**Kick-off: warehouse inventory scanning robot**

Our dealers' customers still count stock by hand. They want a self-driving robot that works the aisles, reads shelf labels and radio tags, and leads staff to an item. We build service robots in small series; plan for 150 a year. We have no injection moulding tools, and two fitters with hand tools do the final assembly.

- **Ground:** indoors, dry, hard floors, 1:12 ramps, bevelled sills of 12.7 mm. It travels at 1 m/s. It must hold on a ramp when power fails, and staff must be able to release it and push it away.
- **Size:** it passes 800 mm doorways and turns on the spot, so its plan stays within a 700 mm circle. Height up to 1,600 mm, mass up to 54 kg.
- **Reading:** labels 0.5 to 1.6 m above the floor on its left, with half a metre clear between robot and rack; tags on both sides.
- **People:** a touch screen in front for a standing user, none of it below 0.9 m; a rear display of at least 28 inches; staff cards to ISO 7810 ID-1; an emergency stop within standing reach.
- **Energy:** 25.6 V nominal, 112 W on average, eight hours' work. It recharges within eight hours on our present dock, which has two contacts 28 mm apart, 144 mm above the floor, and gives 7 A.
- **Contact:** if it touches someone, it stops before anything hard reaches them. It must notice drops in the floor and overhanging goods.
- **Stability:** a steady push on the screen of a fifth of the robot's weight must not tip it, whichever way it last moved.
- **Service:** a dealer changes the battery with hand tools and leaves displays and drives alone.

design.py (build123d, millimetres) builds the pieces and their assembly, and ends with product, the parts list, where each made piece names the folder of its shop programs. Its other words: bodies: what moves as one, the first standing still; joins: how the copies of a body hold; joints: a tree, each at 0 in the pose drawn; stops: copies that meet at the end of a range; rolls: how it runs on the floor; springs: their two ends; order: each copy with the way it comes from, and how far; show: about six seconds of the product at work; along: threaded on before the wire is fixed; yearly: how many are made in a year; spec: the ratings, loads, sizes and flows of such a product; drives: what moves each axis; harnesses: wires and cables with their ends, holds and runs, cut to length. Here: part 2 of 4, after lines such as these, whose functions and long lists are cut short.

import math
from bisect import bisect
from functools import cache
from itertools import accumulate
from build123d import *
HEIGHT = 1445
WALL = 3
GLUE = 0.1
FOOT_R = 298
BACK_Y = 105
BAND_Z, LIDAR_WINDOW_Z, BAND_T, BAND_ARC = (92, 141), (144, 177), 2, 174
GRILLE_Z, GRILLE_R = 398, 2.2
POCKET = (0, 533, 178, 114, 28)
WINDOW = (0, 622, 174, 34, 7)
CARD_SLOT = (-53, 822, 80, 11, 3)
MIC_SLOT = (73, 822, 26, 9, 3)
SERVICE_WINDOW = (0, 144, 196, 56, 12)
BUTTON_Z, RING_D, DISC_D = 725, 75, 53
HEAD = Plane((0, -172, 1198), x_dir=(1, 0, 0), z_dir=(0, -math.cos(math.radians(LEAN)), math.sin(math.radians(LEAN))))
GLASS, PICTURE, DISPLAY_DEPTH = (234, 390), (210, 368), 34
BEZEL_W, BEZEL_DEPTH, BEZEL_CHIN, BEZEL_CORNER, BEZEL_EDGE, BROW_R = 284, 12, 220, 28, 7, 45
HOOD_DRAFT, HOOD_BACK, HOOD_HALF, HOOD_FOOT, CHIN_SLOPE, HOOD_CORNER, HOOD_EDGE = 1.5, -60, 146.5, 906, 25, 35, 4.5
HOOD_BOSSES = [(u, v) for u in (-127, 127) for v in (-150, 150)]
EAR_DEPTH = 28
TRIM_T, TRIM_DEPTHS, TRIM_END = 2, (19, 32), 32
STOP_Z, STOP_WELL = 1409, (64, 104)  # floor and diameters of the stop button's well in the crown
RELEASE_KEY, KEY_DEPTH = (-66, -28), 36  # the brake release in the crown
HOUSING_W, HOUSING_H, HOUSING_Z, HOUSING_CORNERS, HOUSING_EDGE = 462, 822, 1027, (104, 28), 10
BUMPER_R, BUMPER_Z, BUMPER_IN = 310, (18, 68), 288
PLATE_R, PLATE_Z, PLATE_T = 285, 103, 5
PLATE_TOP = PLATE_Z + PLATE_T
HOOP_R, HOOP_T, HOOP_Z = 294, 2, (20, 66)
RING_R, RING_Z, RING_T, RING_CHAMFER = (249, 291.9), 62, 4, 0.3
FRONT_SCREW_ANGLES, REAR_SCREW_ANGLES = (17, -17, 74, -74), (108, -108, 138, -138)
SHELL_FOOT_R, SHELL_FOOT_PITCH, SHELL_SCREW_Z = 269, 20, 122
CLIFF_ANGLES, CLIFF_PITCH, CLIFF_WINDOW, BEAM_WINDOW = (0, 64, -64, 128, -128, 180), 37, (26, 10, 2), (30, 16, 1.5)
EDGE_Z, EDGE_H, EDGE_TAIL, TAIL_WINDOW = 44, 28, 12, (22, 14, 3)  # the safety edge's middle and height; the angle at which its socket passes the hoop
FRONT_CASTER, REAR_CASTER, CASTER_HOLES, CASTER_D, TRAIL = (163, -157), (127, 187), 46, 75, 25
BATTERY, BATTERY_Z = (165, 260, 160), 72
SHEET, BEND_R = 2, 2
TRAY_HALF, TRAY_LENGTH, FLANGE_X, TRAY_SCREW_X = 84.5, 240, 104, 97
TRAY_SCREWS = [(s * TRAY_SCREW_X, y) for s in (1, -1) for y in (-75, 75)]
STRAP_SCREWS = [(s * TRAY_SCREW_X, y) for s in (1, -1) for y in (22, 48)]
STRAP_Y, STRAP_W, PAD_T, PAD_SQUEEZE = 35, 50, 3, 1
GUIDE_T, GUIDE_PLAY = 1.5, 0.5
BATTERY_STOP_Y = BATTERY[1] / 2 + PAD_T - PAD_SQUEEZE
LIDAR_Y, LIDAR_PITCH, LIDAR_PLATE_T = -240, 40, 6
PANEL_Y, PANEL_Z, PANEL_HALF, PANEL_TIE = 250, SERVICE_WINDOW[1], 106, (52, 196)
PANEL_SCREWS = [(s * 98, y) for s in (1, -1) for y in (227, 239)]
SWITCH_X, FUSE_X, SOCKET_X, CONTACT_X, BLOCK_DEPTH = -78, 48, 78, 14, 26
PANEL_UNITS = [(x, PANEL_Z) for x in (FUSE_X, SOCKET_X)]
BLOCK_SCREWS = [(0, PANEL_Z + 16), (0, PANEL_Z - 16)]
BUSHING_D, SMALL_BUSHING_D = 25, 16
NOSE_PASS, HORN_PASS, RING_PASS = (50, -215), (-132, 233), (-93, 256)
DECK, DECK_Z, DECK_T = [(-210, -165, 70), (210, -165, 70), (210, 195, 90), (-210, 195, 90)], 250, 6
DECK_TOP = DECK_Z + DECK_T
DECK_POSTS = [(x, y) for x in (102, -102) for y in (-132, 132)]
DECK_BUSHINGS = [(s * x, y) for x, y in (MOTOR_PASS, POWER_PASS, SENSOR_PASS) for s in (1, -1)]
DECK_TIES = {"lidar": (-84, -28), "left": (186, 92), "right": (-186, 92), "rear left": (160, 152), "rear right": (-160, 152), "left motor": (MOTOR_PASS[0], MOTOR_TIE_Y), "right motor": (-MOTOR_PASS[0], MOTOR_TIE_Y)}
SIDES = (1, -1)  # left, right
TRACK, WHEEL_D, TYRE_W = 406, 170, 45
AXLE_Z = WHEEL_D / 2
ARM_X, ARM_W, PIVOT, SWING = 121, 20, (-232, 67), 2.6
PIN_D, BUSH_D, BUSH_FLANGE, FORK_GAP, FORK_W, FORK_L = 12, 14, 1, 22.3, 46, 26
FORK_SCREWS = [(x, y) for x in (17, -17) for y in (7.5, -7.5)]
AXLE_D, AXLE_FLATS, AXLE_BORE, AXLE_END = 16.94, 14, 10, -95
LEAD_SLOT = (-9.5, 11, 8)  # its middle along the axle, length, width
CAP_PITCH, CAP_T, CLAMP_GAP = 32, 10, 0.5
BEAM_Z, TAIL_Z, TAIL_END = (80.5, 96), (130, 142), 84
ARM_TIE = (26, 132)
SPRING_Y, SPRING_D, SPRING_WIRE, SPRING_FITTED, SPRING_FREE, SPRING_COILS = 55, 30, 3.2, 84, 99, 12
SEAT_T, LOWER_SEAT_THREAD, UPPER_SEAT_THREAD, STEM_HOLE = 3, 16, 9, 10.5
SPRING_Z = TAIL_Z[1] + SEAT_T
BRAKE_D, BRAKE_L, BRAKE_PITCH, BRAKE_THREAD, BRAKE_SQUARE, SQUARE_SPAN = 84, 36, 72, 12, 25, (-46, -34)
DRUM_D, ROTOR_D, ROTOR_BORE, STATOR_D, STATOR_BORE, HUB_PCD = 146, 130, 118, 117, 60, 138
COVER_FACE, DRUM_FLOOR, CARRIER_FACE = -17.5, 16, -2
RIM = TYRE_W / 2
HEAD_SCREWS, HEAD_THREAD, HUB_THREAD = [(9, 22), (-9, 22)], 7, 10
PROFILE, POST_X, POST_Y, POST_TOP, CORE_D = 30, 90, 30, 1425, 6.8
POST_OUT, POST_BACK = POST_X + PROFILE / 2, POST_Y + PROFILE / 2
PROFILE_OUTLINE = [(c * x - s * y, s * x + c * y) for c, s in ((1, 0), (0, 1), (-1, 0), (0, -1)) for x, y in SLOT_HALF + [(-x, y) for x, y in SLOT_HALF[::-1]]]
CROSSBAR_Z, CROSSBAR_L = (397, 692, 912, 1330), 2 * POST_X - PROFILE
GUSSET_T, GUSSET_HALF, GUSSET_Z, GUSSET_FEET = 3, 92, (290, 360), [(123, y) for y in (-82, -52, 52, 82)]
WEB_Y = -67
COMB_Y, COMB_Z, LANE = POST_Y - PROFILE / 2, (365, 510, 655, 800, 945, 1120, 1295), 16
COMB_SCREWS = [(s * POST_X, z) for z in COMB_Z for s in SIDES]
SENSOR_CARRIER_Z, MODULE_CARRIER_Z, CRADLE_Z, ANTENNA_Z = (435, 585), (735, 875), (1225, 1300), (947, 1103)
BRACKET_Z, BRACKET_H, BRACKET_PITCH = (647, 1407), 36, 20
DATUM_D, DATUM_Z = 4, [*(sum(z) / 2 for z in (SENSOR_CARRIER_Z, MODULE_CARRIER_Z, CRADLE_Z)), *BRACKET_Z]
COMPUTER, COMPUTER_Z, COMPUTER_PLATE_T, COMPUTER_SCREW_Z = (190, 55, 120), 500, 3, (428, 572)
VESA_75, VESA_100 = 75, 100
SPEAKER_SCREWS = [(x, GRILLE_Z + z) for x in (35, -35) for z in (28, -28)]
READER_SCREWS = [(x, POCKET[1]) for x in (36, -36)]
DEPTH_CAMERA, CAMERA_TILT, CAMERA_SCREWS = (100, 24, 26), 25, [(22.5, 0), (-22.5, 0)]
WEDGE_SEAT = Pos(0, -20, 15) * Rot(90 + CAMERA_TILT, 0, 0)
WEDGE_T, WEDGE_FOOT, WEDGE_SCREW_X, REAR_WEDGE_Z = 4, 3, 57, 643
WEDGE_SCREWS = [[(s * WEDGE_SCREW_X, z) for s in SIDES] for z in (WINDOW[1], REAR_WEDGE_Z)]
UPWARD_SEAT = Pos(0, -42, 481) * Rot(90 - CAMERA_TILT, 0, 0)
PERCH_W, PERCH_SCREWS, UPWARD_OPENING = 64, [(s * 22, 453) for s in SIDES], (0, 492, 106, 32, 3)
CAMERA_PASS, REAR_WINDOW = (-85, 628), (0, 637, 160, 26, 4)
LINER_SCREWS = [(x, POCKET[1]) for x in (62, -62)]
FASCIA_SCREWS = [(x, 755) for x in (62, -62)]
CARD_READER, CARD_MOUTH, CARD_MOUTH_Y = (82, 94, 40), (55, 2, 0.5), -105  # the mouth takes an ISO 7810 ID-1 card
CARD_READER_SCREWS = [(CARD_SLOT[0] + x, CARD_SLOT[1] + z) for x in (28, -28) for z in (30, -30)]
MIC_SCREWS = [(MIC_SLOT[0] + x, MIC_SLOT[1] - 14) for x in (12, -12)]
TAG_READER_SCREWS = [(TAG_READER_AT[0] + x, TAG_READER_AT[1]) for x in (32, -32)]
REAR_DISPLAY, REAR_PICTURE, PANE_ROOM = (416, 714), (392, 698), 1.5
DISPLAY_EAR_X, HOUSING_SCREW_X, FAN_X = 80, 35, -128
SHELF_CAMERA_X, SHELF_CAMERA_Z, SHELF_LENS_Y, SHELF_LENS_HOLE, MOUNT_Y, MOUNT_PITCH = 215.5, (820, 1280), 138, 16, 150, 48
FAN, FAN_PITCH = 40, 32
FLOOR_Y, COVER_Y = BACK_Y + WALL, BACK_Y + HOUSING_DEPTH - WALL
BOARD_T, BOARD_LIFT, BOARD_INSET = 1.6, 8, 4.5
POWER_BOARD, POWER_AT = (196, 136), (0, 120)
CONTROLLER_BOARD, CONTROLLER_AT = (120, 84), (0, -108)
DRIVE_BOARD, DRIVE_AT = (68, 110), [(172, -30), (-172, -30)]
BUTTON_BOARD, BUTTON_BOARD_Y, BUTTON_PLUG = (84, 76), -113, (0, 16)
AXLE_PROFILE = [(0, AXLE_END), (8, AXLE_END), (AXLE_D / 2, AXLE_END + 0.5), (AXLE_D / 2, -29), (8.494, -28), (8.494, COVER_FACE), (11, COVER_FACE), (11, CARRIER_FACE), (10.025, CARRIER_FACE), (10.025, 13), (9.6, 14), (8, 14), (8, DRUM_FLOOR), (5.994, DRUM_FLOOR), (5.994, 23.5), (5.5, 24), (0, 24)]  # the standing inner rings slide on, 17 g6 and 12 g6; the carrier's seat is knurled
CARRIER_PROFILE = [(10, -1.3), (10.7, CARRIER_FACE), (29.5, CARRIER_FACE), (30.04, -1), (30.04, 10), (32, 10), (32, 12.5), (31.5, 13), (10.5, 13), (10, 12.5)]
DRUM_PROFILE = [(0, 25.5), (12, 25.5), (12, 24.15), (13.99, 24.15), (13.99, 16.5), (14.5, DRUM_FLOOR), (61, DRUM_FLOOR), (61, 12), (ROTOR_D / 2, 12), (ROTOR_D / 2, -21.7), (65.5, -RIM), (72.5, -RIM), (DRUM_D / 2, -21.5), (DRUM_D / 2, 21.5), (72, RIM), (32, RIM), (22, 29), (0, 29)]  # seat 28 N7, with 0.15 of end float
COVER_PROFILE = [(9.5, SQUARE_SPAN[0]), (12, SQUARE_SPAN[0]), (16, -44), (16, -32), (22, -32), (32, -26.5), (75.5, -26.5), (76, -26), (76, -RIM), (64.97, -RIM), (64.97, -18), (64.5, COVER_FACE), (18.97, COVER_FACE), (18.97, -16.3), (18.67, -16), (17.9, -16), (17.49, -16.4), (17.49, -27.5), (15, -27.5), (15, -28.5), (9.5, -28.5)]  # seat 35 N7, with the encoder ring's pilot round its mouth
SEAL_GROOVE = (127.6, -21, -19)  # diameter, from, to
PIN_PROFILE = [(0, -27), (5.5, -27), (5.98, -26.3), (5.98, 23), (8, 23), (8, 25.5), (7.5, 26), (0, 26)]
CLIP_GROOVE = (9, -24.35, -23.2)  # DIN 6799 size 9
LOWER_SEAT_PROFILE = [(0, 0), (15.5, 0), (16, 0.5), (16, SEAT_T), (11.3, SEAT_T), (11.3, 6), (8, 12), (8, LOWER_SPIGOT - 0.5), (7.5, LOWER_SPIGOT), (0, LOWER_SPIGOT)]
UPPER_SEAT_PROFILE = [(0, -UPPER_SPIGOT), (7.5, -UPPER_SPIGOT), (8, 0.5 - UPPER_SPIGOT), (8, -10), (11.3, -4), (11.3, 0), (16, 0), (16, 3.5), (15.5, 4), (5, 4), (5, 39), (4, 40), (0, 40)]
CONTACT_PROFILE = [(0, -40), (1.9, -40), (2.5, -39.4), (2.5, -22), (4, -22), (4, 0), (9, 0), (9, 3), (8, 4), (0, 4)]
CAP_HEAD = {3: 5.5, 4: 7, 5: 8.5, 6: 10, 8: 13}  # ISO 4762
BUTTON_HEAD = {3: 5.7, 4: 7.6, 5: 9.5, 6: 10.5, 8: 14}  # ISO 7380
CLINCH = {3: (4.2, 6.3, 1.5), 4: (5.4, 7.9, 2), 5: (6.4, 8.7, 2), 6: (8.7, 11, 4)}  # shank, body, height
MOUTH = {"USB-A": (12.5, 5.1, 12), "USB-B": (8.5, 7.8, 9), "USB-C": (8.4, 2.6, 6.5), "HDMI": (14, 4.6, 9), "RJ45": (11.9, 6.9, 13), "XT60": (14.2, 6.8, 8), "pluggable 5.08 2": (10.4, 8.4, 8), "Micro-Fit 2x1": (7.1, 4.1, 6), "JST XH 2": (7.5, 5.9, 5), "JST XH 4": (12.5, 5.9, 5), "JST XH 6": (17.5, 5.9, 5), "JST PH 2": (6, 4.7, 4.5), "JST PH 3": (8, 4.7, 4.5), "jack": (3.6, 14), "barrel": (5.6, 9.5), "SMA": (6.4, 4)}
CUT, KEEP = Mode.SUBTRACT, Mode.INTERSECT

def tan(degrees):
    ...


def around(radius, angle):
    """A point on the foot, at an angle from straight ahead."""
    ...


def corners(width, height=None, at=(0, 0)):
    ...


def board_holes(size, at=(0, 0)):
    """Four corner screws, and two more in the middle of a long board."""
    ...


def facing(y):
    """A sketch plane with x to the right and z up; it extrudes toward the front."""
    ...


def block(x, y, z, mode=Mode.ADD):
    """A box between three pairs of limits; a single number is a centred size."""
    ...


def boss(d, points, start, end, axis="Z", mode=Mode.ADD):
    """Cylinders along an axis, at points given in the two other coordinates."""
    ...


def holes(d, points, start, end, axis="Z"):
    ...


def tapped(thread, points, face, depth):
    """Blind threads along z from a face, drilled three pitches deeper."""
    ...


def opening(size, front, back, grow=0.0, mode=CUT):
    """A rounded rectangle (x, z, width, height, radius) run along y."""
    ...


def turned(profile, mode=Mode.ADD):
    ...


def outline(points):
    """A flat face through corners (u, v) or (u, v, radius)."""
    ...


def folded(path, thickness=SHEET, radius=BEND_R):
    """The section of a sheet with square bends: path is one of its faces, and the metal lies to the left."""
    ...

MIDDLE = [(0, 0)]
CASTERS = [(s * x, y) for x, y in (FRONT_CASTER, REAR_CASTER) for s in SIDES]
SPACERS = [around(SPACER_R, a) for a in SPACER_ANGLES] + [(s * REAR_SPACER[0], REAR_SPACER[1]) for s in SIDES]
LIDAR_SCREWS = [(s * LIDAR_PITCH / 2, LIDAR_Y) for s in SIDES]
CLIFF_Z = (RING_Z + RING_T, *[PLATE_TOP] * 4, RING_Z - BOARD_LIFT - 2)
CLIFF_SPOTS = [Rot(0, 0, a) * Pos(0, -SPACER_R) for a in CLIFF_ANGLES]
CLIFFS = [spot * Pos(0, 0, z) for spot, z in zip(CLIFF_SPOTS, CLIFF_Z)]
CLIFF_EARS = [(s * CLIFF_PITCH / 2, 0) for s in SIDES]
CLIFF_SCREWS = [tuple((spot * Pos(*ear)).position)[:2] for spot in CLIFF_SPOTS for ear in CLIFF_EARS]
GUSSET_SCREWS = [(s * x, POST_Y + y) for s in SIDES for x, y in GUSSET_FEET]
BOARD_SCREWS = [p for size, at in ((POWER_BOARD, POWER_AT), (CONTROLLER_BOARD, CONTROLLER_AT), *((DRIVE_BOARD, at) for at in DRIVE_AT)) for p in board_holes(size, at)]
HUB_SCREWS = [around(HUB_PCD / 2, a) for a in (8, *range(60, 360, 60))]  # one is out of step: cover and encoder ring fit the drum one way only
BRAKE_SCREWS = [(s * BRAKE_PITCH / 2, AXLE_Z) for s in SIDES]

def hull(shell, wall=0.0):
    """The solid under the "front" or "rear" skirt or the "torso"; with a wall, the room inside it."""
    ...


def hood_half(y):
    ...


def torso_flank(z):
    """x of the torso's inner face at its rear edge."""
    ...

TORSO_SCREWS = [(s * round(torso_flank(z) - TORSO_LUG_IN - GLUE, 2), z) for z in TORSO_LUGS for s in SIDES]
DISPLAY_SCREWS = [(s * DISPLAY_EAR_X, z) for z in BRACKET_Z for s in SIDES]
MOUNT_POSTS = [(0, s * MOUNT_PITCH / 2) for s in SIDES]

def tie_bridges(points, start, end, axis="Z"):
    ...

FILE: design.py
def make_bumper_ring():
    with BuildPart() as ring:
        with BuildSketch():
            Circle(RING_R[1])
            Circle(RING_R[0], mode=CUT)
            with Locations(*CASTERS):
                Circle(57, mode=CUT)
            RectangleRounded(TRACK + 60, 190, 6, mode=CUT)
            with Locations(*[(s * ARM_X, PIVOT[0] - FORK_L / 2 - 2.5) for s in SIDES]):
                RectangleRounded(FORK_W + 12, 60, 6, align=(Align.CENTER, Align.MIN), mode=CUT)
            with Locations(CLIFF_SPOTS[0]):
                RectangleRounded(*CLIFF_WINDOW, mode=CUT)
            with Locations(*CLIFF_SPOTS[1:]):
                RectangleRounded(*BEAM_WINDOW, mode=CUT)
        extrude(amount=RING_T)
        # A hand that lifts the robot by its foot meets the inner rim and the windows.
        chamfer([edge for face in ring.faces().filter_by(Plane.XY) for rim in face.inner_wires() for edge in rim.edges()], RING_CHAMFER)
        holes(5.5, SPACERS, 0, RING_T)
        holes(SMALL_BUSHING_D, [RING_PASS], 0, RING_T)
        holes(3, CLIFF_SCREWS[:2] + CLIFF_SCREWS[-2:], 0, RING_T)
    return ring.part


def make_bumper_hoop():
    """The flat back of the safety edges. It is stitched round the bumper ring with MAG fillet welds from below."""
    with BuildPart() as hoop:
        boss(2 * HOOP_R, MIDDLE, *HOOP_Z)
        holes(2 * (HOOP_R - HOOP_T), MIDDLE, *HOOP_Z)
        with BuildSketch(Plane.XZ.rotated((0, 0, EDGE_TAIL))):
            with Locations((0, EDGE_Z)):
                RectangleRounded(*TAIL_WINDOW)
        extrude(amount=BUMPER_R, both=True, mode=CUT)
    return hoop.part


def make_shell_bracket():
    """About the foot of its upright. Its slots set it against the skirt."""
    rise, slots = SHELL_SCREW_Z - PLATE_TOP, FOOT_R - WALL - BAND_T / 2 - SHELL_FOOT_R
    half = [(8, -1), (8, 8, 2), (18, 15, 3), (18, slots + 10, 3)]
    with BuildPart() as bracket:
        extrude(Plane.YZ * folded([(0, rise + 8), (0, 0), (slots + 10, 0)]), 18, both=True)
        extrude(outline(half + [(-p[0], *p[1:]) for p in half[::-1]]), 40, both=True, mode=KEEP)
        with BuildSketch():
            with Locations(*[(s * SHELL_FOOT_PITCH / 2, slots) for s in SIDES]):
                SlotOverall(11, 4.5, rotation=90)
        extrude(amount=SHEET, mode=CUT)
        holes(CLINCH[4][0], [(0, rise)], 0, SHEET, "Y")
    return bracket.part


def pillar_profile(d, length):
    return [(0, 0), (d / 2 - 0.5, 0), (d / 2, 0.5), (d / 2, length - 0.5), (d / 2 - 0.5, length), (0, length)]


RING_SPACER = (12, PLATE_Z - RING_Z - RING_T, 5, 14)  # diameter, length, thread, its depth
DECK_POST = (20, DECK_Z - PLATE_TOP, 6, 14)


def make_ring_spacer():
    d, length, thread, depth = RING_SPACER
    with BuildPart() as spacer:
        turned(pillar_profile(d, length))
        for end, way in ((0, 1), (length, -1)):
            tapped(thread, MIDDLE, end, way * depth)
    return spacer.part


def make_deck_post():
    d, length, thread, depth = DECK_POST
    with BuildPart() as post:
        turned(pillar_profile(d, length))
        for end, way in ((0, 1), (length, -1)):
            tapped(thread, MIDDLE, end, way * depth)
    return post.part


def make_battery_tray():
    """Open at the back, where the battery slides in under the strap."""
    rise, lip = PLATE_TOP + SHEET - BATTERY_Z, BATTERY[1] / 2 + 0.3
    with BuildPart() as tray:
        extrude(Plane.XZ * folded([(FLANGE_X, rise), (TRAY_HALF, rise), (TRAY_HALF, 0), (-TRAY_HALF, 0), (-TRAY_HALF, rise), (-FLANGE_X, rise)]), TRAY_LENGTH / 2, both=True)
        extrude(Plane.YZ * folded([(0, 0), (-lip, 0), (-lip, 14)]), 60, both=True)
        holes(4.8, TRAY_SCREWS + STRAP_SCREWS, rise - SHEET, rise)
    return tray.part


STRAP_RISE = BATTERY_Z + BATTERY[2] + GUIDE_T + GUIDE_PLAY - PLATE_TOP - SHEET


def make_battery_strap():
    with BuildPart() as strap:
        extrude(Plane.XZ * folded([(-FLANGE_X, 0), (-TRAY_HALF, 0), (-TRAY_HALF, STRAP_RISE), (TRAY_HALF, STRAP_RISE), (TRAY_HALF, 0), (FLANGE_X, 0)]), STRAP_W / 2, both=True)
        holes(4.8, [(x, y - STRAP_Y) for x, y in STRAP_SCREWS], 0, SHEET)
    return strap.part


def make_battery_pad():
    with BuildPart() as pad:
        with BuildSketch():
            RectangleRounded(STRAP_W - 6, 20, 3)
        extrude(amount=PAD_T)
    return pad.part


def make_battery_guide():
    """Lines the strap; the battery slides past it with play."""
    with BuildPart() as guide:
        with BuildSketch():
            RectangleRounded(STRAP_W - 6, 20, 3)
        extrude(amount=GUIDE_T)
    return guide.part


def make_lidar_plate():
    with BuildPart() as plate:
        with BuildSketch():
            RectangleRounded(60, 56, 5)
        extrude(amount=LIDAR_PLATE_T)
        holes(3.4, [(x, 0) for x, _ in LIDAR_SCREWS], 0, LIDAR_PLATE_T)
    return plate.part


def make_service_panel():
    """Its foot ties the two horns of the base plate together, and reaches ahead to stop the battery. All of its leads unplug, so it comes right off."""
    half = [(110, PANEL_Y + 1), (110, PANEL_Y - 30), (55, PANEL_Y - 30, 6), (55, 0)]
    with BuildPart() as panel:
        extrude(Plane.YZ * folded([(BATTERY_STOP_Y, PLATE_TOP + 28), (BATTERY_STOP_Y, PLATE_TOP), (PANEL_Y, PLATE_TOP), (PANEL_Y, PANEL_TIE[1] + 9)]), PANEL_HALF, both=True)
        extrude(outline(half + [(-p[0], *p[1:]) for p in half[::-1]]), DECK_Z, both=True, mode=KEEP)
        holes(4.5, PANEL_SCREWS, PLATE_TOP, PLATE_TOP + SHEET)
        holes(22.3, [(SWITCH_X, PANEL_Z)], PANEL_Y - SHEET, PANEL_Y, "Y")
        holes(16.2, PANEL_UNITS, PANEL_Y - SHEET, PANEL_Y, "Y")
        holes(3.4, BLOCK_SCREWS, PANEL_Y - SHEET, PANEL_Y, "Y")
        opening((0, PANEL_Z, 50, 20, 6), PANEL_Y - SHEET, PANEL_Y)
        tie_bridges([PANEL_TIE], PANEL_Y - SHEET, PANEL_Y, "Y")
    return panel.part


def make_service_surround():
    """Closes the recess between the rear skirt and the service panel."""
    with BuildPart() as surround:
        opening(SERVICE_WINDOW, PANEL_Y + 0.5, BUMPER_R, 3, Mode.ADD)
        add(hull("rear", WALL + GLUE), mode=KEEP)
        opening(SERVICE_WINDOW, PANEL_Y, BUMPER_R, 0.3)
    return surround.part


def make_contact_block():
    contacts = [(s * CONTACT_X, 0) for s in SIDES]
    with BuildPart() as insulator:
        opening((0, 0, 56, 42, 8), 0, BLOCK_DEPTH, mode=Mode.ADD)
        holes(8.3, contacts, 3.5, BLOCK_DEPTH, "Y")
        holes(5.4, contacts, 0, BLOCK_DEPTH, "Y")
        holes(2.3, [(x, z - PANEL_Z) for x, z in BLOCK_SCREWS], 0, 10, "Y")
    return insulator.part


def make_dock_contact():
    with BuildPart() as stud:
        turned(CONTACT_PROFILE)
    return stud.part


def make_deck():
    with BuildPart() as deck:
        with BuildSketch():
            add(outline(DECK))
            with Locations((0, -28)):
                RectangleRounded(130, 50, 12, mode=CUT)  # lets the cooling air up
        extrude(amount=DECK_T)
        holes(6.6, DECK_POSTS, 0, DECK_T)
        holes(9, [(s * POST_X, POST_Y) for s in SIDES], 0, DECK_T)
        holes(STEM_HOLE, [(s * ARM_X, SPRING_Y) for s in SIDES], 0, DECK_T)
        holes(4, GUSSET_SCREWS, 0, DECK_T)
        holes(3, BOARD_SCREWS, 0, DECK_T)
        holes(BUSHING_D, DECK_BUSHINGS, 0, DECK_T)
        tie_bridges(DECK_TIES.values(), 0, DECK_T)
    return deck.part


# ================================================================ suspension and hub motors
FORK_FOOT = PIVOT[1] - PLATE_Z
FORK_SIDE = [(-FORK_L / 2, FORK_FOOT), (FORK_L / 2, FORK_FOOT), (FORK_L / 2, 11.5), (-FORK_L / 2, 11.5)]
FORK_FLOOR, FORK_THREAD = -21, 12
CLAMP_Z, SEAT_Z = AXLE_Z - AXLE_FLATS / 2 + CLAMP_GAP, AXLE_Z + AXLE_FLATS / 2
# The beam arches between the sweep of the front caster and the base plate.
ARM_SIDE = [(PIVOT[0] - 12, PIVOT[1] - 12, 11), (PIVOT[0] + 13, PIVOT[1] - 12, 15), (PIVOT[0] + 46, BEAM_Z[0], 20), (-44, CLAMP_Z), (-8.55, CLAMP_Z, 0.5), (-8.55, SEAT_Z, 4.1), (8.55, SEAT_Z, 4.1), (8.55, CLAMP_Z, 0.5), (44, CLAMP_Z, 4), (44, TAIL_Z[0], 5), (TAIL_END, TAIL_Z[0], 2), (TAIL_END, TAIL_Z[1], 2), (12, TAIL_Z[1], 20), (-52, BEAM_Z[1], 40), (PIVOT[0] + 40, BEAM_Z[1], 30), (PIVOT[0] - 12, PIVOT[1] + 8, 11)]
CAP_SCREWS, CAP_THREAD = [(0, s * CAP_PITCH / 2) for s in SIDES], 16


def make_pivot_block():
    with BuildPart() as fork:
        extrude(Plane.YZ * outline(FORK_SIDE), FORK_W / 2, both=True)
        holes(PIN_D + 0.01, MIDDLE, -FORK_W, FORK_W, "X")
        chamfer(fork.edges().filter_by(GeomType.CIRCLE).sort_by(Axis.X)[-1], 0.5)
        block(FORK_GAP, FORK_L, (FORK_FLOOR, 20), CUT)
        tapped(5, FORK_SCREWS, FORK_FOOT, FORK_THREAD)
    return fork.part


def make_pivot_pin():
    d, low, high = CLIP_GROOVE
    with BuildPart() as pin:
        turned(PIN_PROFILE)
        turned([(d / 2, low), (d, low), (d, high), (d / 2, high)], CUT)
    return pin.part


def make_swing_arm():
    with BuildPart() as arm:
        extrude(Plane.YZ * outline(ARM_SIDE), ARM_W / 2, both=True)
        holes(BUSH_D, [PIVOT], -ARM_W, ARM_W, "X")
        chamfer([e for e in arm.edges().filter_by(GeomType.CIRCLE) if abs(e.radius - BUSH_D / 2) < 0.01], 0.5)
        holes(4.5, [*BRAKE_SCREWS, ARM_TIE], -ARM_W, ARM_W, "X")
        holes(6.6, [(0, SPRING_Y)], *TAIL_Z)
        tapped(6, CAP_SCREWS, CLAMP_Z, CAP_THREAD)
    return arm.part


def make_axle_cap():
    with BuildPart() as cap:
        with BuildSketch():
            RectangleRounded(ARM_W - 0.4, 52, 3)
        extrude(amount=CAP_T)
        holes(6.6, CAP_SCREWS, 0, CAP_T)
    return cap.part


def make_lower_spring_seat():
    with BuildPart() as seat:
        turned(LOWER_SEAT_PROFILE)
        tapped(6, MIDDLE, 0, LOWER_SEAT_THREAD)
    return seat.part


def make_upper_spring_seat():
    with BuildPart() as seat:
        turned(UPPER_SEAT_PROFILE)
        tapped(4, MIDDLE, UPPER_SEAT_PROFILE[0][1], UPPER_SEAT_THREAD)
    return seat.part


def make_spring():
    with BuildPart() as spring:
        boss(SPRING_D, MIDDLE, 0, SPRING_FITTED)
        holes(SPRING_D - 2 * SPRING_WIRE, MIDDLE, 0, SPRING_FITTED)
    return spring.part


FLAT_SPAN = (ARM_X - TRACK / 2 - ARM_W / 2 - 0.1, ARM_X - TRACK / 2 + ARM_W / 2 + 0.1)


def make_axle():
    middle, length, width = LEAD_SLOT
    with BuildPart() as axle:
        turned(AXLE_PROFILE)
        turned([(0, AXLE_END), (AXLE_BORE / 2 + 0.7, AXLE_END), (AXLE_BORE / 2, AXLE_END + 0.7), (AXLE_BORE / 2, middle + 2), (0, middle + 2 + AXLE_BORE / 2 * tan(20))], CUT)
        for s in SIDES:
            block((s * AXLE_FLATS / 2, s * AXLE_D), AXLE_D, FLAT_SPAN, CUT)
        with BuildSketch(Plane.XZ):
            with Locations((0, middle)):
                SlotOverall(length, width, rotation=90)
        extrude(amount=AXLE_D, both=True, mode=CUT)
    return axle.part


def make_stator_carrier():
    with BuildPart() as carrier:
        turned(CARRIER_PROFILE)
        tapped(3, HEAD_SCREWS, CARRIER_FACE, HEAD_THREAD)
    return carrier.part


def make_drum():
    with BuildPart() as drum:
        turned(DRUM_PROFILE)
        tapped(4, HUB_SCREWS, -RIM, HUB_THREAD)
    return drum.part


def make_hub_cover():
    d, low, high = SEAL_GROOVE
    with BuildPart() as cover:
        turned(COVER_PROFILE)
        turned([(d / 2, low), (d, low), (d, high), (d / 2, high)], CUT)
        holes(4.5, HUB_SCREWS, -30, -RIM)
        with PolarLocations(0, 4):  # the square that drives the brake disc
            block((BRAKE_SQUARE / 2, BRAKE_SQUARE), BRAKE_SQUARE, SQUARE_SPAN, CUT)
    return cover.part


# ================================================================ column
END_THREAD = 20


def make_column_post():
    with BuildPart() as post:
        with BuildSketch():
            Polygon(*PROFILE_OUTLINE, align=None)
            Circle(CORE_D / 2, mode=CUT)
        extrude(amount=POST_TOP - DECK_TOP)
        holes(8, MIDDLE, 0, END_THREAD)
        holes(8.1, [(0, z - DECK_TOP) for z in CROSSBAR_Z], -7, 7, "X")
        holes(DATUM_D, [(0, z - DECK_TOP) for z in DATUM_Z], -7, 7, "X")
    return post.part


def make_crossbar():
    with BuildPart() as bar:
        with BuildSketch():
            Polygon(*PROFILE_OUTLINE, align=None)
            Circle(CORE_D / 2, mode=CUT)
        extrude(amount=CROSSBAR_L / 2, both=True)
        for s in SIDES:
            holes(8, MIDDLE, s * CROSSBAR_L / 2, s * (CROSSBAR_L / 2 - END_THREAD))
    return bar.part


def make_gusset():
    with BuildPart() as gusset:
        extrude(Plane.XZ * folded([(POST_OUT, 120), (POST_OUT, 0), (POST_OUT + 27, 0)], GUSSET_T, GUSSET_T), GUSSET_HALF, both=True)
        extrude(Plane.YZ * outline([(-GUSSET_HALF, 0), (GUSSET_HALF, 0), (GUSSET_HALF, 25, 5), (15, 118, 5), (-15, 118, 5), (-GUSSET_HALF, 25, 5)]), 200, both=True, mode=KEEP)
        holes(4.5, GUSSET_FEET, 0, GUSSET_T)
        holes(STEM_HOLE, [(ARM_X, s * (SPRING_Y - POST_Y)) for s in SIDES], 0, GUSSET_T)
        holes(5.5, [(0, z - DECK_TOP) for z in GUSSET_Z], POST_OUT, POST_OUT + GUSSET_T, "X")
    return gusset.part


def datum_notch(z, way, place=Location()):
    """A flared notch in both cheeks: it slides onto the posts' pins, which set the height and carry the piece until it is screwed."""
    half = [(-DATUM_D / 2 - 0.2, DATUM_D / 2 + 0.1, 1), (4, DATUM_D / 2 + 0.1), (18, DATUM_D / 2 + 4)]
    points = [(POST_Y + way * p[0], z + s * p[1], *p[2:]) for s in SIDES for p in half[::s]]
    extrude(place * (Plane.YZ * outline(points)), 200, both=True, mode=CUT)


def carrier(low, high, screws):
    """A channel that stands ahead of the column, its cheeks screwed to the outer slots of the posts."""
    web, knee, foot, head = WEB_Y + SHEET, WEB_Y + 20, screws[0] - 15, screws[1] + 15
    extrude(Pos(0, 0, low) * folded([(POST_OUT, POST_BACK), (POST_OUT, web), (-POST_OUT, web), (-POST_OUT, POST_BACK)]), high - low, dir=(0, 0, 1))
    extrude(Plane.YZ * outline([(WEB_Y - 1, low), (knee, low), (POST_Y - 15, foot, 10), (POST_BACK, foot, 4), (POST_BACK, head, 4), (POST_Y - 15, head, 10), (knee, high), (WEB_Y - 1, high)]), 200, both=True, mode=KEEP)
    holes(5.5, [(POST_Y, z) for z in screws], -200, 200, "X")
    datum_notch(sum(screws) / 2, 1)


def make_sensor_carrier():
    web = (WEB_Y, WEB_Y + SHEET)
    with BuildPart() as channel:
        carrier(355, 645, SENSOR_CARRIER_Z)
        holes(4.5, SPEAKER_SCREWS + PERCH_SCREWS, *web, "Y")
        holes(CLINCH[4][0], LINER_SCREWS, *web, "Y")
        holes(CLINCH[3][0], WEDGE_SCREWS[0], *web, "Y")
        holes(3.4, READER_SCREWS, *web, "Y")
        holes(20, [CAMERA_PASS], *web, "Y")
        opening((0, POCKET[1], 54, 34, 5), *web)
        opening(UPWARD_OPENING, *web)
    return channel.part


def make_module_carrier():
    web = (WEB_Y, WEB_Y + SHEET)
    with BuildPart() as channel:
        carrier(690, 898, MODULE_CARRIER_Z)
        holes(4.5, FASCIA_SCREWS + CARD_READER_SCREWS, *web, "Y")
        holes(3.4, MIC_SCREWS + TAG_READER_SCREWS, *web, "Y")
        holes(20, [MIC_SLOT[:2]], *web, "Y")
        opening((0, BUTTON_Z + 3, 60, 48, 8), *web)
        opening((*CARD_SLOT[:2], CARD_READER[0] + 1.5, CARD_READER[2] + 1.5, 2), *web)
    return channel.part


def make_display_cradle():
    """In the screen's frame."""
    local = lambda y, z: tuple(HEAD.to_local_coords(Vector(0, y, z)))[1:]
    web, half = -DISPLAY_DEPTH - SHEET, 70
    with BuildPart() as cradle:
        extrude(Plane.XZ * folded([(-POST_OUT, -260), (-POST_OUT, web), (POST_OUT, web), (POST_OUT, -260)]), 200, both=True)
        extrude(Plane.YZ * outline([(-half, 0), (-half, web - 20), (*local(POST_Y + 9, CRADLE_Z[0] - 12), 4), (*local(POST_Y + 9, CRADLE_Z[1] + 12), 4), (half, web - 20), (half, 0)]), 200, both=True, mode=KEEP)
        holes(4.5, corners(VESA_100), web, web + SHEET)  # VESA 100
        holes(5.5, [local(POST_Y, z) for z in CRADLE_Z], -200, 200, "X")
        datum_notch(sum(CRADLE_Z) / 2, 1, HEAD.location.inverse())
    return cradle.part


def make_housing_bracket():
    web = BACK_Y - SHEET
    with BuildPart() as bracket:
        extrude(folded([(-POST_OUT, POST_Y - 12), (-POST_OUT, web), (POST_OUT, web), (POST_OUT, POST_Y - 12)]), BRACKET_H / 2, both=True)
        holes(5.5, [(POST_Y, s * BRACKET_PITCH / 2) for s in SIDES], -200, 200, "X")
        datum_notch(0, -1)
        for x, z, thread in ((DISPLAY_EAR_X, 0, 5), (HOUSING_SCREW_X, 0, 4), (WEDGE_SCREW_X, REAR_WEDGE_Z - BRACKET_Z[0], 3)):
            holes(CLINCH[thread][0], [(x, z), (-x, z)], web, BACK_Y, "Y")
    return bracket.part


def make_cable_comb():
    """A bridge for a cable tie in each of nine lanes."""
    with BuildPart() as comb:
        with BuildSketch():
            RectangleRounded(2 * POST_OUT - 6, 20, 4)
            with GridLocations(LANE, 0, 10, 1):
                RectangleRounded(10, 8, 2, mode=CUT)
        extrude(amount=SHEET)
        holes(5.5, [(s * POST_X, 0) for s in SIDES], 0, SHEET)
    return comb.part


def make_computer_plate():
    pitch = COMPUTER_SCREW_Z[1] - COMPUTER_SCREW_Z[0]
    with BuildPart() as plate:
        with BuildSketch():
            RectangleRounded(2 * POST_OUT - 2, pitch + 20, 5)
        extrude(amount=COMPUTER_PLATE_T)
        holes(4.5, corners(VESA_75), 0, COMPUTER_PLATE_T)  # VESA 75
        holes(5.5, corners(2 * POST_X, pitch), 0, COMPUTER_PLATE_T)
    return plate.part


# ================================================================ boards
def bare_board(size):
    with BuildPart() as board:
        block(*size, (0, BOARD_T))
        holes(3.2, board_holes(size), 0, BOARD_T)
    return board.part


def make_power_board():
    return bare_board(POWER_BOARD)


def make_drive_board():
    return bare_board(DRIVE_BOARD)


def make_controller_board():
    return bare_board(CONTROLLER_BOARD)


def make_button_board():
    return bare_board(BUTTON_BOARD)


# ================================================================ bought parts
def hexagon(flats, low, high, mode=Mode.ADD):
    with BuildSketch(Plane.XY.offset(low)) as sketch:
        RegularPolygon(flats / 2, 6, major_radius=False)
    extrude(sketch.sketch, high - low, mode=mode)

def sockets(copy, place=Location()):
    """Opens a socket wherever a harness plugs into that copy."""
    for end in (end for h in HARNESSES for end in h["ends"].values() if end.get("on") == copy):
        *size, depth = MOUTH[end["by"]]
        with BuildSketch(Plane(place.inverse() * Plane(origin=end["at"], x_dir=end.get("row"), z_dir=end["out"]).location)) as mouth:
            Rectangle(*size) if len(size) == 2 else Circle(size[0] / 2)
        extrude(mouth.sketch, -depth, mode=CUT)


@cache
def cap_screw(d, length):
    r = CAP_HEAD[d] / 2
    with BuildPart() as screw:
        turned([(0, -length), (0.4 * d, -length), (d / 2, 0.1 * d - length), (d / 2, 0), (r, 0), (r, 0.9 * d), (r - 0.1 * d, d), (0, d)])
        hexagon(0.8 * d, 0.45 * d, d, CUT)
    return screw.part


@cache
def button_screw(d, length):
    r = BUTTON_HEAD[d] / 2
    with BuildPart() as screw:
        turned([(0, -length), (0.4 * d, -length), (d / 2, 0.1 * d - length), (d / 2, 0), (r, 0), (r, 0.08 * d), (0.9 * r, 0.22 * d), (0.44 * r, 0.55 * d), (0, 0.55 * d)])
        hexagon(0.6 * d, 0.22 * d, d, CUT)
    return screw.part


@cache
def tapping_screw(length):
    with BuildPart() as screw:
        turned([(0, -length), (0.3, -length), (1.45, 2.3 - length), (1.45, 0), (2.75, 0), (2.75, 1.4), (1.8, 2.4), (0, 2.4)])
        block(3, 0.7, (1.1, 3), CUT)
        block(0.7, 3, (1.1, 3), CUT)
    return screw.part


@cache
def nut(d, flats, height):
    with BuildPart() as body:
        hexagon(flats, 0, height)
        holes(d, MIDDLE, 0, height)
    return body.part


@cache
def sleeve(bore, *steps):
    """A round part from steps (diameter, from, to)."""
    with BuildPart() as body:
        for d, low, high in steps:
            boss(d, MIDDLE, low, high)
        if bore:
            holes(bore, MIDDLE, -100, 100)
    return body.part


def clinch_nut(d):
    shank, body, height = CLINCH[d]
    return sleeve(d, (shank, -0.9, 0), (body, 0, height))


def insert():
    return sleeve(4, (5, -8, 0))


def slot_nut():
    half = [(3.9, -0.7), (3.9, -2.2), (7.5, -2.2), (7.5, -4.6), (5, -7)]
    with BuildPart() as body:
        extrude(Plane.XZ * outline(half + [(-x, z) for x, z in half[::-1]]), 7.5, both=True)
        with Locations((0, 5, -6.9)):  # the sprung ball bears on the slot's floor
            Sphere(2.1)
        holes(5, MIDDLE, -8, 0)
    return body.part


def board_spacer():
    with BuildPart() as spacer:
        hexagon(5.5, 0, BOARD_LIFT)
        boss(3, MIDDLE, -6, 0)
        holes(3, MIDDLE, 2, BOARD_LIFT)
    return spacer.part


def e_clip():
    with BuildPart() as clip:
        boss(18.5, MIDDLE, 0, 1.1)
        holes(9, MIDDLE, 0, 1.1)
        extrude(outline([(0, -3.8), (3, -3.8), (10, -5.5), (10, 5.5), (3, 3.8), (0, 3.8)]), 2, both=True, mode=CUT)
    return clip.part


def o_ring():
    with BuildPart() as seal:
        Torus(64.4, 0.75)
    return seal.part


def tyre():
    r = WHEEL_D / 2
    with BuildPart() as tread:
        revolve(Plane.XZ * outline([(DRUM_D / 2, -RIM), (r, -RIM, 6), (r, RIM, 6), (DRUM_D / 2, RIM)]), Axis.Z)
        for z in (-7, 7):
            turned([(r - 2, z - 1), (r + 1, z - 1), (r + 1, z + 1), (r - 2, z + 1)], CUT)
        with PolarLocations(r, 18), Locations((0, 0, 18), (0, 0, -18)):
            Box(4, 2.5, 12, mode=CUT)
    return tread.part


def magnet_ring():
    with BuildPart() as rotor:
        boss(ROTOR_D - 0.06, MIDDLE, -12, 12)
        holes(ROTOR_BORE, MIDDLE, -12, 12)
        with PolarLocations(ROTOR_BORE / 2, 30):
            Box(6, 1, 24, mode=CUT)
    return rotor.part


def stator():
    with BuildPart() as core:
        with BuildSketch():
            Circle(STATOR_D / 2)
            Circle(STATOR_BORE / 2, mode=CUT)
            with PolarLocations(49, 27, start_angle=180 / 27):
                Rectangle(22, 1.2, mode=CUT)
        extrude(amount=10, both=True)
        with PolarLocations(47, 27):
            Box(16, 7, 28)
    return core.part


def encoder_head():
    y = HEAD_SCREWS[0][1]
    with BuildPart() as head:
        block(11, (y - 5, y + 5), (COVER_FACE + 3.5, CARRIER_FACE))
        block(25, (y - 3.5, y + 3.5), (CARRIER_FACE - 3, CARRIER_FACE))
        holes(3.2, HEAD_SCREWS, CARRIER_FACE - 3, CARRIER_FACE)
    return head.part


def brake():
    """Magnet, springs and pressure plate, from the face that lies on the arm."""
    with BuildPart() as body:
        boss(BRAKE_D, MIDDLE, 0, BRAKE_L)
        chamfer(body.edges().filter_by(GeomType.CIRCLE), 1)
        holes(AXLE_D + 0.16, MIDDLE, 0, BRAKE_L)
        holes(36, MIDDLE, 8, BRAKE_L)
        holes(62, MIDDLE, BRAKE_L - 8.1, BRAKE_L - 1.9)
        holes(4, [(0, y) for y, _ in BRAKE_SCREWS], 0, BRAKE_THREAD)
    return body.part


def brake_disc():
    with BuildPart() as disc:
        boss(60, MIDDLE, BRAKE_L - 8, BRAKE_L - 2)
        block(BRAKE_SQUARE + 0.1, BRAKE_SQUARE + 0.1, (0, BRAKE_L), CUT)
    return disc.part


def caster_plate():
    with BuildPart() as plate:
        with BuildSketch(Plane.XY.offset(PLATE_Z)):
            RectangleRounded(60, 60, 6)
        extrude(amount=-3)
        boss(44, MIDDLE, PLATE_Z - 10, PLATE_Z)
        holes(6.6, corners(CASTER_HOLES), PLATE_Z - 3, PLATE_Z)
        holes(12.1, MIDDLE, PLATE_Z - 10, PLATE_Z)
        holes(20, MIDDLE, PLATE_Z - 3, PLATE_Z)
    return plate.part


def caster_fork():
    top, axle = PLATE_Z - 10.05, CASTER_D / 2
    with BuildPart() as fork:
        extrude(Plane.YZ * outline([(-15, top - 3), (-15, 72, 10), (TRAIL - 6, axle - 9, 6), (TRAIL + 11, axle - 9, 8), (20, top - 3)]), 16, both=True)
        block(27, 100, (0, top - 9), CUT)
        boss(44, MIDDLE, top - 7, top)
        boss(12, MIDDLE, top, PLATE_Z - 1)
        boss(18, MIDDLE, PLATE_Z - 2.95, PLATE_Z - 1)
        boss(8, [(TRAIL, axle)], -17, 17, "X")
    return fork.part


def caster_wheel():
    r = CASTER_D / 2
    half = [(4.03, 13.3), (11, 13.3), (12, 6), (27, 6), (28, 12), (r, 12, 5)]
    with BuildPart() as wheel:
        revolve(Plane.XZ * outline(half + [(p[0], -p[1], *p[2:]) for p in half[::-1]]), Axis.Z)
    return wheel.part


def battery():
    with BuildPart() as case:
        block(*BATTERY[:2], (0, BATTERY[2]))
        fillet(case.edges(), 5)
        for s in SIDES:  # grips
            block(80, (s * (BATTERY[1] / 2 - 34), s * (BATTERY[1] / 2 - 14)), (BATTERY[2] - 16, BATTERY[2]), CUT)
        rear = BATTERY[1] / 2
        block(120, (rear, rear + 32), (84, 96))  # the handle by which it is drawn out
        block(96, (rear, rear + 24), (84, 96), CUT)
        sockets("Battery-1", BATTERY_AT)
    return case.part


def lidar():
    with BuildPart() as scanner:
        block(50, 50, (0, 35))
        fillet(scanner.edges().filter_by(Axis.Z), 5)
        turned([(0, 35), (23, 35), (20, 60), (21, 60), (21, 68), (19, 70), (0, 70)])
        holes(3, [(x, 0) for x, _ in LIDAR_SCREWS], 0, 6)
        sockets("Lidar-1", LIDAR_AT)
    return scanner.part


def cliff_sensor():
    with BuildPart() as sensor:
        block(29, 13, (0, 13))
        block(44, 8, (0, 2))
        boss(7, [(7, 0), (-7, 0)], -3, 0)
        holes(3.2, CLIFF_EARS, 0, 2)
        sockets("Cliff sensor-1", CLIFFS[0])
    return sensor.part


def grille_mesh():
    with BuildPart() as mesh:
        opening((0, GRILLE_Z, 112, 112, 12), -200, -100, mode=Mode.ADD)
        add(hull("front", WALL + GLUE), mode=KEEP)
        add(hull("front", WALL + GLUE + 0.6), mode=CUT)
    return mesh.part


TAIL_X, TAIL_Y = around(HOOP_R, EDGE_TAIL)[0], around(HOOP_R, EDGE_TAIL)[1] + 14


def safety_edge():
    """A hollow rubber profile with its contact strip and end resistor; it trips at 3 mm and gives 8 mm more, all of it outside the skirt."""
    back, nose = HOOP_R + 0.05, BUMPER_R - 2.7
    with BuildPart() as edge:
        revolve(Plane.XZ * Pos(0, EDGE_Z) * outline([(back, -EDGE_H / 2), (nose, -EDGE_H / 2, 8), (nose, EDGE_H / 2, 8), (back, EDGE_H / 2)]), Axis.Z)
        block(700, (-400, -4), 200, KEEP)
        block((TAIL_X - 5, TAIL_X + 5), (TAIL_Y - 20, TAIL_Y), (EDGE_Z - 4, EDGE_Z + 4))
        sockets("Bumper switch-1")
    return edge.part


def panel_unit(thread, length, bezel, knob):
    """A switch, holder or socket that a nut holds in a round hole."""
    return sleeve(0, (thread - 1.5, -length, -12), (thread, -12, 0), (bezel, 0, 3), (knob[0], 3, knob[1]))


def stop_button():
    with BuildPart() as button:
        turned([(0, -36), (10, -36), (10, -12), (11, -12), (11, 0), (15, 0), (15, 6), (10, 6), (10, 16), (20, 18), (20, 25), (14, 29), (0, 30)])
        sockets("Stop button-1", STOP_AT)
    return button.part


def key_switch():
    with BuildPart() as switch:
        add(panel_unit(22, KEY_DEPTH, 28, (19, 8)))
        block(2, 9, (3, 8), CUT)
        sockets("Brake release switch-1", RELEASE_AT)
    return switch.part


def module(copy, at, size, back, screws, thread, way=-1, eyes=()):
    """A cased unit whose tapped face lies at y = back; it reaches ahead (way -1) or behind."""
    far = back + way * size[1]
    with BuildPart() as case:
        opening((*at, size[0], size[2], 4), min(back, far), max(back, far), mode=Mode.ADD)
        holes(thread, screws, back, back + way * 8, "Y")
        for x, z, d in eyes:
            holes(d, [(at[0] + x, at[1] + z)], min(back, far), min(back, far) + 2, "Y")
        sockets(copy)
    return case.part


def depth_camera():
    width, height, depth = DEPTH_CAMERA
    with BuildPart() as case:
        block(width, height, (0, depth))
        fillet(case.edges().filter_by(Axis.Z), 4)
        holes(3, CAMERA_SCREWS, 0, 6)
        for x, d in ((-38, 12), (12, 9), (38, 12)):
            holes(d, [(x, 0)], depth - 1, depth)
        sockets("Depth camera-1", CAMERA_SEATS[0])
    return case.part


def computer():
    back = POST_BACK + COMPUTER_PLATE_T
    with BuildPart() as case:
        add(module("Computer-1", (0, COMPUTER_Z), COMPUTER, back, corners(VESA_75, at=(0, COMPUTER_Z)), 4, 1))
        with Locations((0, back + COMPUTER[1], COMPUTER_Z)), GridLocations(10, 0, 17, 1):
            Box(5, 12, COMPUTER[2], mode=CUT)
        boss(9, [(back + 30, COMPUTER_Z)], -116, 116, "X")
        boss(10, [(s * 116, back + 30) for s in SIDES], COMPUTER_Z - 8, COMPUTER_Z + 90)
    return case.part


def card_reader():
    middle, front = CARD_SLOT[:2], CARD_MOUTH_Y + 0.5
    with BuildPart() as case:
        opening((*middle, CARD_READER[0], CARD_READER[2], 3), front, front + CARD_READER[1], mode=Mode.ADD)
        opening((*middle, 72, 74, 4), WEB_Y - 6, WEB_Y, mode=Mode.ADD)
        opening((*middle, *CARD_MOUTH), front, front + 45)
        chamfer(case.faces().sort_by(Axis.Y)[0].inner_wires()[0].edges(), 1.5)
        holes(4, CARD_READER_SCREWS, WEB_Y - 6, WEB_Y, "Y")
        sockets("Card reader-1")
    return case.part


def tag_antenna():
    reach = (ANTENNA_Z[1] - ANTENNA_Z[0]) / 2
    with BuildPart() as patch:
        block((0, 12), 130, 130)
        fillet(patch.edges().filter_by(Axis.X), 10)
        block((0, 3), 24, 2 * reach + 16)
        holes(5.5, [(0, reach), (0, -reach)], 0, 3, "X")
        sockets("Tag antenna-1", ANTENNAS[0])
    return patch.part


def front_display():
    with BuildPart() as monitor:
        block(*GLASS, (-14, -0.5))
        fillet(monitor.edges().filter_by(Axis.Z), 3)
        block(GLASS[0] - 8, GLASS[1] - 8, (-DISPLAY_DEPTH, -14))
        for v in (HOOD_BOSSES[0][1], HOOD_BOSSES[1][1]):
            block(268, (v - 12, v + 12), (-EAR_DEPTH - 2, -EAR_DEPTH))
        block(*(side + 2 * PANE_ROOM for side in PICTURE), (-3, 0), CUT)
        holes(4.5, HOOD_BOSSES, -DISPLAY_DEPTH, -EAR_DEPTH)
        holes(4, corners(VESA_100), -DISPLAY_DEPTH, 8 - DISPLAY_DEPTH)
        sockets("Front display-1", SCREEN)
    return monitor.part


def pane(size):
    with BuildPart() as lcd:
        block(*size, (-3, -0.5))
    return lcd.part


def rear_display():
    with BuildPart() as monitor:
        opening((0, HOUSING_Z, *REAR_DISPLAY, 4), FLOOR_Y + 14, COVER_Y - 0.5, mode=Mode.ADD)
        for s in SIDES:
            rail = (s * DISPLAY_EAR_X - 14, s * DISPLAY_EAR_X + 14)
            block(rail, (FLOOR_Y, FLOOR_Y + 3), (BRACKET_Z[0] - 10, BRACKET_Z[1] + 10))
            block(rail, (FLOOR_Y, FLOOR_Y + 14), (BRACKET_Z[0] + 25, BRACKET_Z[1] - 25))
        opening((0, HOUSING_Z, *REAR_PICTURE, 0), COVER_Y - 3, COVER_Y, PANE_ROOM)
        holes(5.5, DISPLAY_SCREWS, FLOOR_Y, FLOOR_Y + 3, "Y")
        sockets("Rear display-1")
    return monitor.part


def shelf_camera():
    """It looks to the left, square at the rack that the robot drives along."""
    with BuildPart() as camera:
        block((-5.5, 9.5), (FLOOR_Y + 3, MOUNT_Y + 3), 34)
        block(11, (MOUNT_Y, MOUNT_Y + 3), MOUNT_PITCH + 12)
        boss(13, [(SHELF_LENS_Y, 0)], 9, 13.5, "X")
        holes(7, [(SHELF_LENS_Y, 0)], 13, 14, "X")
        holes(4.5, MOUNT_POSTS, MOUNT_Y, MOUNT_Y + 3, "Y")
        sockets("Shelf camera-1", SHELF_CAMERAS[0])
    return camera.part


def fan():
    with BuildPart() as frame:
        opening((0, 0, FAN, FAN, 3), 0, 10, mode=Mode.ADD)
        holes(37, MIDDLE, 0, 10, "Y")
        boss(18, MIDDLE, 0, 10, "Y")
        with Locations(facing(6)), PolarLocations(13, 7):
            Box(9, 9, 0.8, rotation=(35, 0, 0))
        block(FAN, (0, 2), 2)
        block(2, (0, 2), FAN)
        holes(3.4, corners(FAN_PITCH), 0, 10, "Y")
        sockets("Fan-1", FANS[0])
    return frame.part


# ================================================================ places
UP, DOWN, AHEAD, BEHIND, LEFT, RIGHT = (0, 0, 1), (0, 0, -1), (0, -1, 0), (0, 1, 0), (1, 0, 0), (-1, 0, 0)
TURN = {UP: Rot(), DOWN: Rot(180, 0, 0), AHEAD: Rot(90, 0, 0), BEHIND: Rot(-90, 0, 0), LEFT: Rot(90, 90, 0), RIGHT: Rot(90, -90, 0)}


def at(points, level, way):
    """Places on a face at that level whose z points the given way."""
    k = [abs(v) for v in way].index(1)
    return [Pos(*p[:k], level, *p[k:]) * TURN[way] for p in points]


def each(places, shape, *within):
    """Copies of a shape at the places, or at further places within each of them."""
    return [place * inner * shape for place in places for inner in within or [Location()]]


def on_posts(heights, lift=0):
    return [place for s in SIDES for place in at([(POST_Y, z) for z in heights], s * (POST_OUT + lift), (s, 0, 0))]


HUBS = [Pos(s * TRACK / 2, 0, AXLE_Z) * Rot(0, s * 90, 0) for s in SIDES]
ARMS = [Pos(s * ARM_X, 0, 0) for s in SIDES]
PINS = [Pos(s * ARM_X, *PIVOT) * Rot(0, s * 90, 0) for s in SIDES]
BRAKES = [Pos(0, 0, AXLE_Z) * Rot(0, 0, 90 - s * 90) * Rot(0, 90, 0) * Pos(0, 0, ARM_X + ARM_W / 2) for s in SIDES]
SPRINGS = [Pos(s * ARM_X, SPRING_Y, 0) for s in SIDES]
SPRING_TOP = SPRING_Z + SPRING_FITTED
SWIVELS = at(CASTERS, 0, UP)
BRACKET_SCREW_Z = [z + s * BRACKET_PITCH / 2 for z in BRACKET_Z for s in (-1, 1)]
COMPUTER_PLATE_SCREWS = [(s * POST_X, z) for s in SIDES for z in COMPUTER_SCREW_Z]
SLOT_NUTS = on_posts(sorted([*GUSSET_Z, *SENSOR_CARRIER_Z, *MODULE_CARRIER_Z, *ANTENNA_Z, *CRADLE_Z, *BRACKET_SCREW_Z])) + at(COMPUTER_PLATE_SCREWS, POST_BACK, BEHIND) + at(COMB_SCREWS, COMB_Y, AHEAD)
SHELL_BRACKETS = [Rot(0, 0, a) * Pos(0, WALL + GLUE + band - FOOT_R, PLATE_TOP) for angles, band in ((FRONT_SCREW_ANGLES, GLUE + BAND_T), (REAR_SCREW_ANGLES, 0)) for a in angles]
BATTERY_GUIDES = at([(s * 45, STRAP_Y) for s in SIDES], PLATE_TOP + SHEET + STRAP_RISE, DOWN) + [place for s in SIDES for place in at([(STRAP_Y, PLATE_TOP + 35)], s * TRAY_HALF, (-s, 0, 0))]
SCREEN = HEAD.location
TRIMS = [Pos(s * (hood_half(0) + GLUE + TRIM_T / 2), 0) * Rot(0, 0, -s * HOOD_DRAFT) * Plane.YZ.offset(-TRIM_T / 2).location for s in SIDES]
TORSO_LUG_PLACES = [Pos(x, BACK_Y, z) * Rot(0, 90 - math.copysign(90 + math.degrees(math.atan2(torso_flank(z - 20) - torso_flank(z + 20), 40)), x), 0) for x, z in TORSO_SCREWS]
CONTACTS = [(s * CONTACT_X, PANEL_Z) for s in SIDES]
WEB_BACK, PANEL_IN, RING_TOP = WEB_Y + SHEET, PANEL_Y - SHEET, RING_Z + RING_T
FACE, NAPE = tuple(HEAD.z_dir), tuple(-HEAD.z_dir)
WHEELS = (("left", 1, 1), ("right", 2, -1))
CLIFF_SCREW_PLACES = [cliff * ear for cliff in CLIFFS[:-1] for ear in at(CLIFF_EARS, 2, UP)] + at(CLIFF_SCREWS[-2:], CLIFF_Z[-1], DOWN)
LIDAR_AT, BATTERY_AT = Pos(0, LIDAR_Y, PLATE_TOP + LIDAR_PLATE_T), Pos(0, 0, BATTERY_Z)
SHELF_CAMERAS = [Pos(SHELF_CAMERA_X, 0, z) for z in SHELF_CAMERA_Z]
WEDGES = [Pos(0, WEB_Y, WINDOW[1]), Pos(0, FLOOR_Y, REAR_WEDGE_Z) * Rot(0, 0, 180)]
CAMERA_SEATS = [*(wedge * WEDGE_SEAT for wedge in WEDGES), UPWARD_SEAT]
FANS = [Pos(FAN_X, FLOOR_Y, z) for z in BRACKET_Z]
ANTENNAS = [Pos(s * POST_OUT, POST_Y, sum(ANTENNA_Z) / 2) * Rot(0, 90 - s * 90, 0) for s in SIDES]
STOP_AT = Pos(0, POST_Y, STOP_Z)
RELEASE_AT = Pos(*RELEASE_KEY, HEIGHT - BEZEL_DEPTH)


# ================================================================ wiring
# FUSED: battery 25.6 V, through the 20 A fuse to the power board (Battery). Socket and dock charge it at 7 A, each through its own diode (Charge).
# +24V: FUSED behind the main switch (Switches), so the battery charges while the robot is off.
# VDRV: +24V behind two 30 A relays in series, which the two channels of the stop button feed by way of the release key (Column); it is precharged before they close.
# Each drive has its own slow 8 A fuse: 4.7 A, 11 A peak (Supply). Its logic lives on from LOGIC_24V, fused at 1 A (Control, CAN).
# Both brakes are held off from between the relays, fused at 2 A: 0.5 A each to lift, half of that to hold (Brake). They bite within 40 ms of a stop.
# While the release key is held turned, it takes both channels off the relays and gives them to the brakes: the drives are dead, and the stop button still sets the brakes (Column).
# Branches of +24V, each fused at 3 A: computer, 1 A (Computer supply), and rear display, 1.2 A (Column).
# +12V, 3 A converter: front display 1.2 A and two fans (Column), lidar 0.35 A (Lidar). +5V, 3 A converter: controller board (Control).
# Each hub motor and its encoder hang on a drive board (Motor, Encoder), which the controller commands over CAN (CAN).
# The controller reads six cliff sensors (Front sensors, Rear sensors, Cliff) and the touch button (Button), and feeds the speaker.
# A safety edge that is pressed, or whose lead is open, drops both relays and the brakes' transistor through comparators and gates, whatever the processor does.
# To back off, the processor starts a timer that mutes the pressed edge for 2.2 s, or until it is free; the other edge and the stop button stay in force.
# The computer supplies and reads cameras, readers and microphone over USB, and reaches the controller over USB.
# Lidar and depth cameras slow it to 0.1 m/s near an obstacle or a drop, and it backs no faster; from that speed it stops in 7.2 mm, within the edges' overtravel.
# For a battery change, the pack's plug, the charging plug at the power board's rear edge and the spades of switch and fuse are pulled; the soldered leads stay on the service panel.
def header(board, ref, **more):
    return {"board": board, "ref": ref, **more}


def plug(on, by, place, out, row=None, **more):
    return {"on": on, "by": by, "at": place, "out": out, **({"row": row} if row else {}), **more}


def tie(copy, place, along=UP):
    return {"tie": copy, "at": place, "along": along}


def post_tie(k, angle, z, d):
    return tie(f"Deck post-{k}", (*(a + b for a, b in zip(DECK_POSTS[k - 1], around(DECK_POST[0] / 2 + d / 2 + 0.3, angle))), z))


def through(place, s):
    """Down through a bushing of the deck."""
    return [(s * place[0], place[1], z) for z in (DECK_TOP + 10, DECK_Z - 8)]


def deck_tie(name, d, under=False):
    return tie("Deck-1", (*DECK_TIES[name], DECK_Z - d / 2 - 0.3 if under else DECK_TOP + d / 2 + 0.3), BEHIND)


def combs(lane, d, first, last):
    return {f"comb{k}": tie(f"Cable comb-{k}", (lane * LANE, COMB_Y - SHEET - d / 2 - 0.3, COMB_Z[k - 1])) for k in range(first, last + 1)}


def climb(first, last):
    """From comb to comb, with 1 mm of slack."""
    return [f"comb{first}", *(item for k in range(first, last) for item in (COMB_Z[k] - COMB_Z[k - 1] + 1, f"comb{k + 1}"))]


COLOURS = ("white", "yellow", "green", "blue", "orange", "violet", "grey")


def leads(nets, a, b, size, amps, pins=None):
    """Wires from the given pins of one end to the other's pins 1, 2, 3 and so on."""
    colour = lambda net, k: "black" if net == "GND" else "red" if net.endswith(("5V", "12V", "24V", "VDRV", "CHG")) else COLOURS[(k - 1) % len(COLOURS)]
    return [[net, f"{a}.{pins[k - 1] if pins else k}", f"{b}.{k}", f"{size} {colour(net, k)}", amps] for k, net in enumerate(nets.split(), 1)]


def stop_channel(channel, pins, amps):
    """Through one contact of the stop button to one pole of the release key: at rest on to the relay, turned on to the brakes."""
    k, (feed, relay, brakes) = "AB".index(channel), pins
    links = (("STOP_24V", f"power.{feed}", f"stop.{2 * k + 1}"), (f"CLOSED_{channel}", f"stop.{2 * k + 2}", f"key.{3 * k + 1}"), (f"STOP_{channel}", f"key.{3 * k + 2}", f"power.{relay}"), (f"RELEASE_{channel}", f"key.{3 * k + 3}", f"power.{brakes}"))
    return [[*link, f"AWG24 {colour}", amps] for link, colour in zip(links, ("red", *COLOURS[3 * k:]))]


def harness(name, after, ends, runs, holds=None, wires=(), cables=()):
    return {"name": name, "after": after, "ends": ends, "holds": holds or {}, "runs": runs, "wires": list(wires), "cables": list(cables)}


def data_cable(name, kind, d, port, far, way, holds=None, amps=0.5, row=0):
    """A ready-made cable from the computer; port: its plug, x, and whether it is on top."""
    by, x, side = port
    near = plug("Computer-1", by, (x, PORT_Y + 22 * row, COMPUTER_Z + side * COMPUTER[2] / 2), (0, 0, side), BEHIND, keyed="labelled")
    return harness(name, COLUMN_DONE, {"pc": near, "far": far}, [["pc", *way, "far"]], holds, cables=[{"kind": kind, "d": d, "from": "pc", "to": "far", "amps": amps}])


def cliff_plug(k):
    sensor = Plane(CLIFFS[k - 1])
    return plug(f"Cliff sensor-{k}", "JST PH 3", tuple(sensor.from_local_coords((0, 6.5, 5))), tuple(sensor.y_dir), tuple(sensor.x_dir))
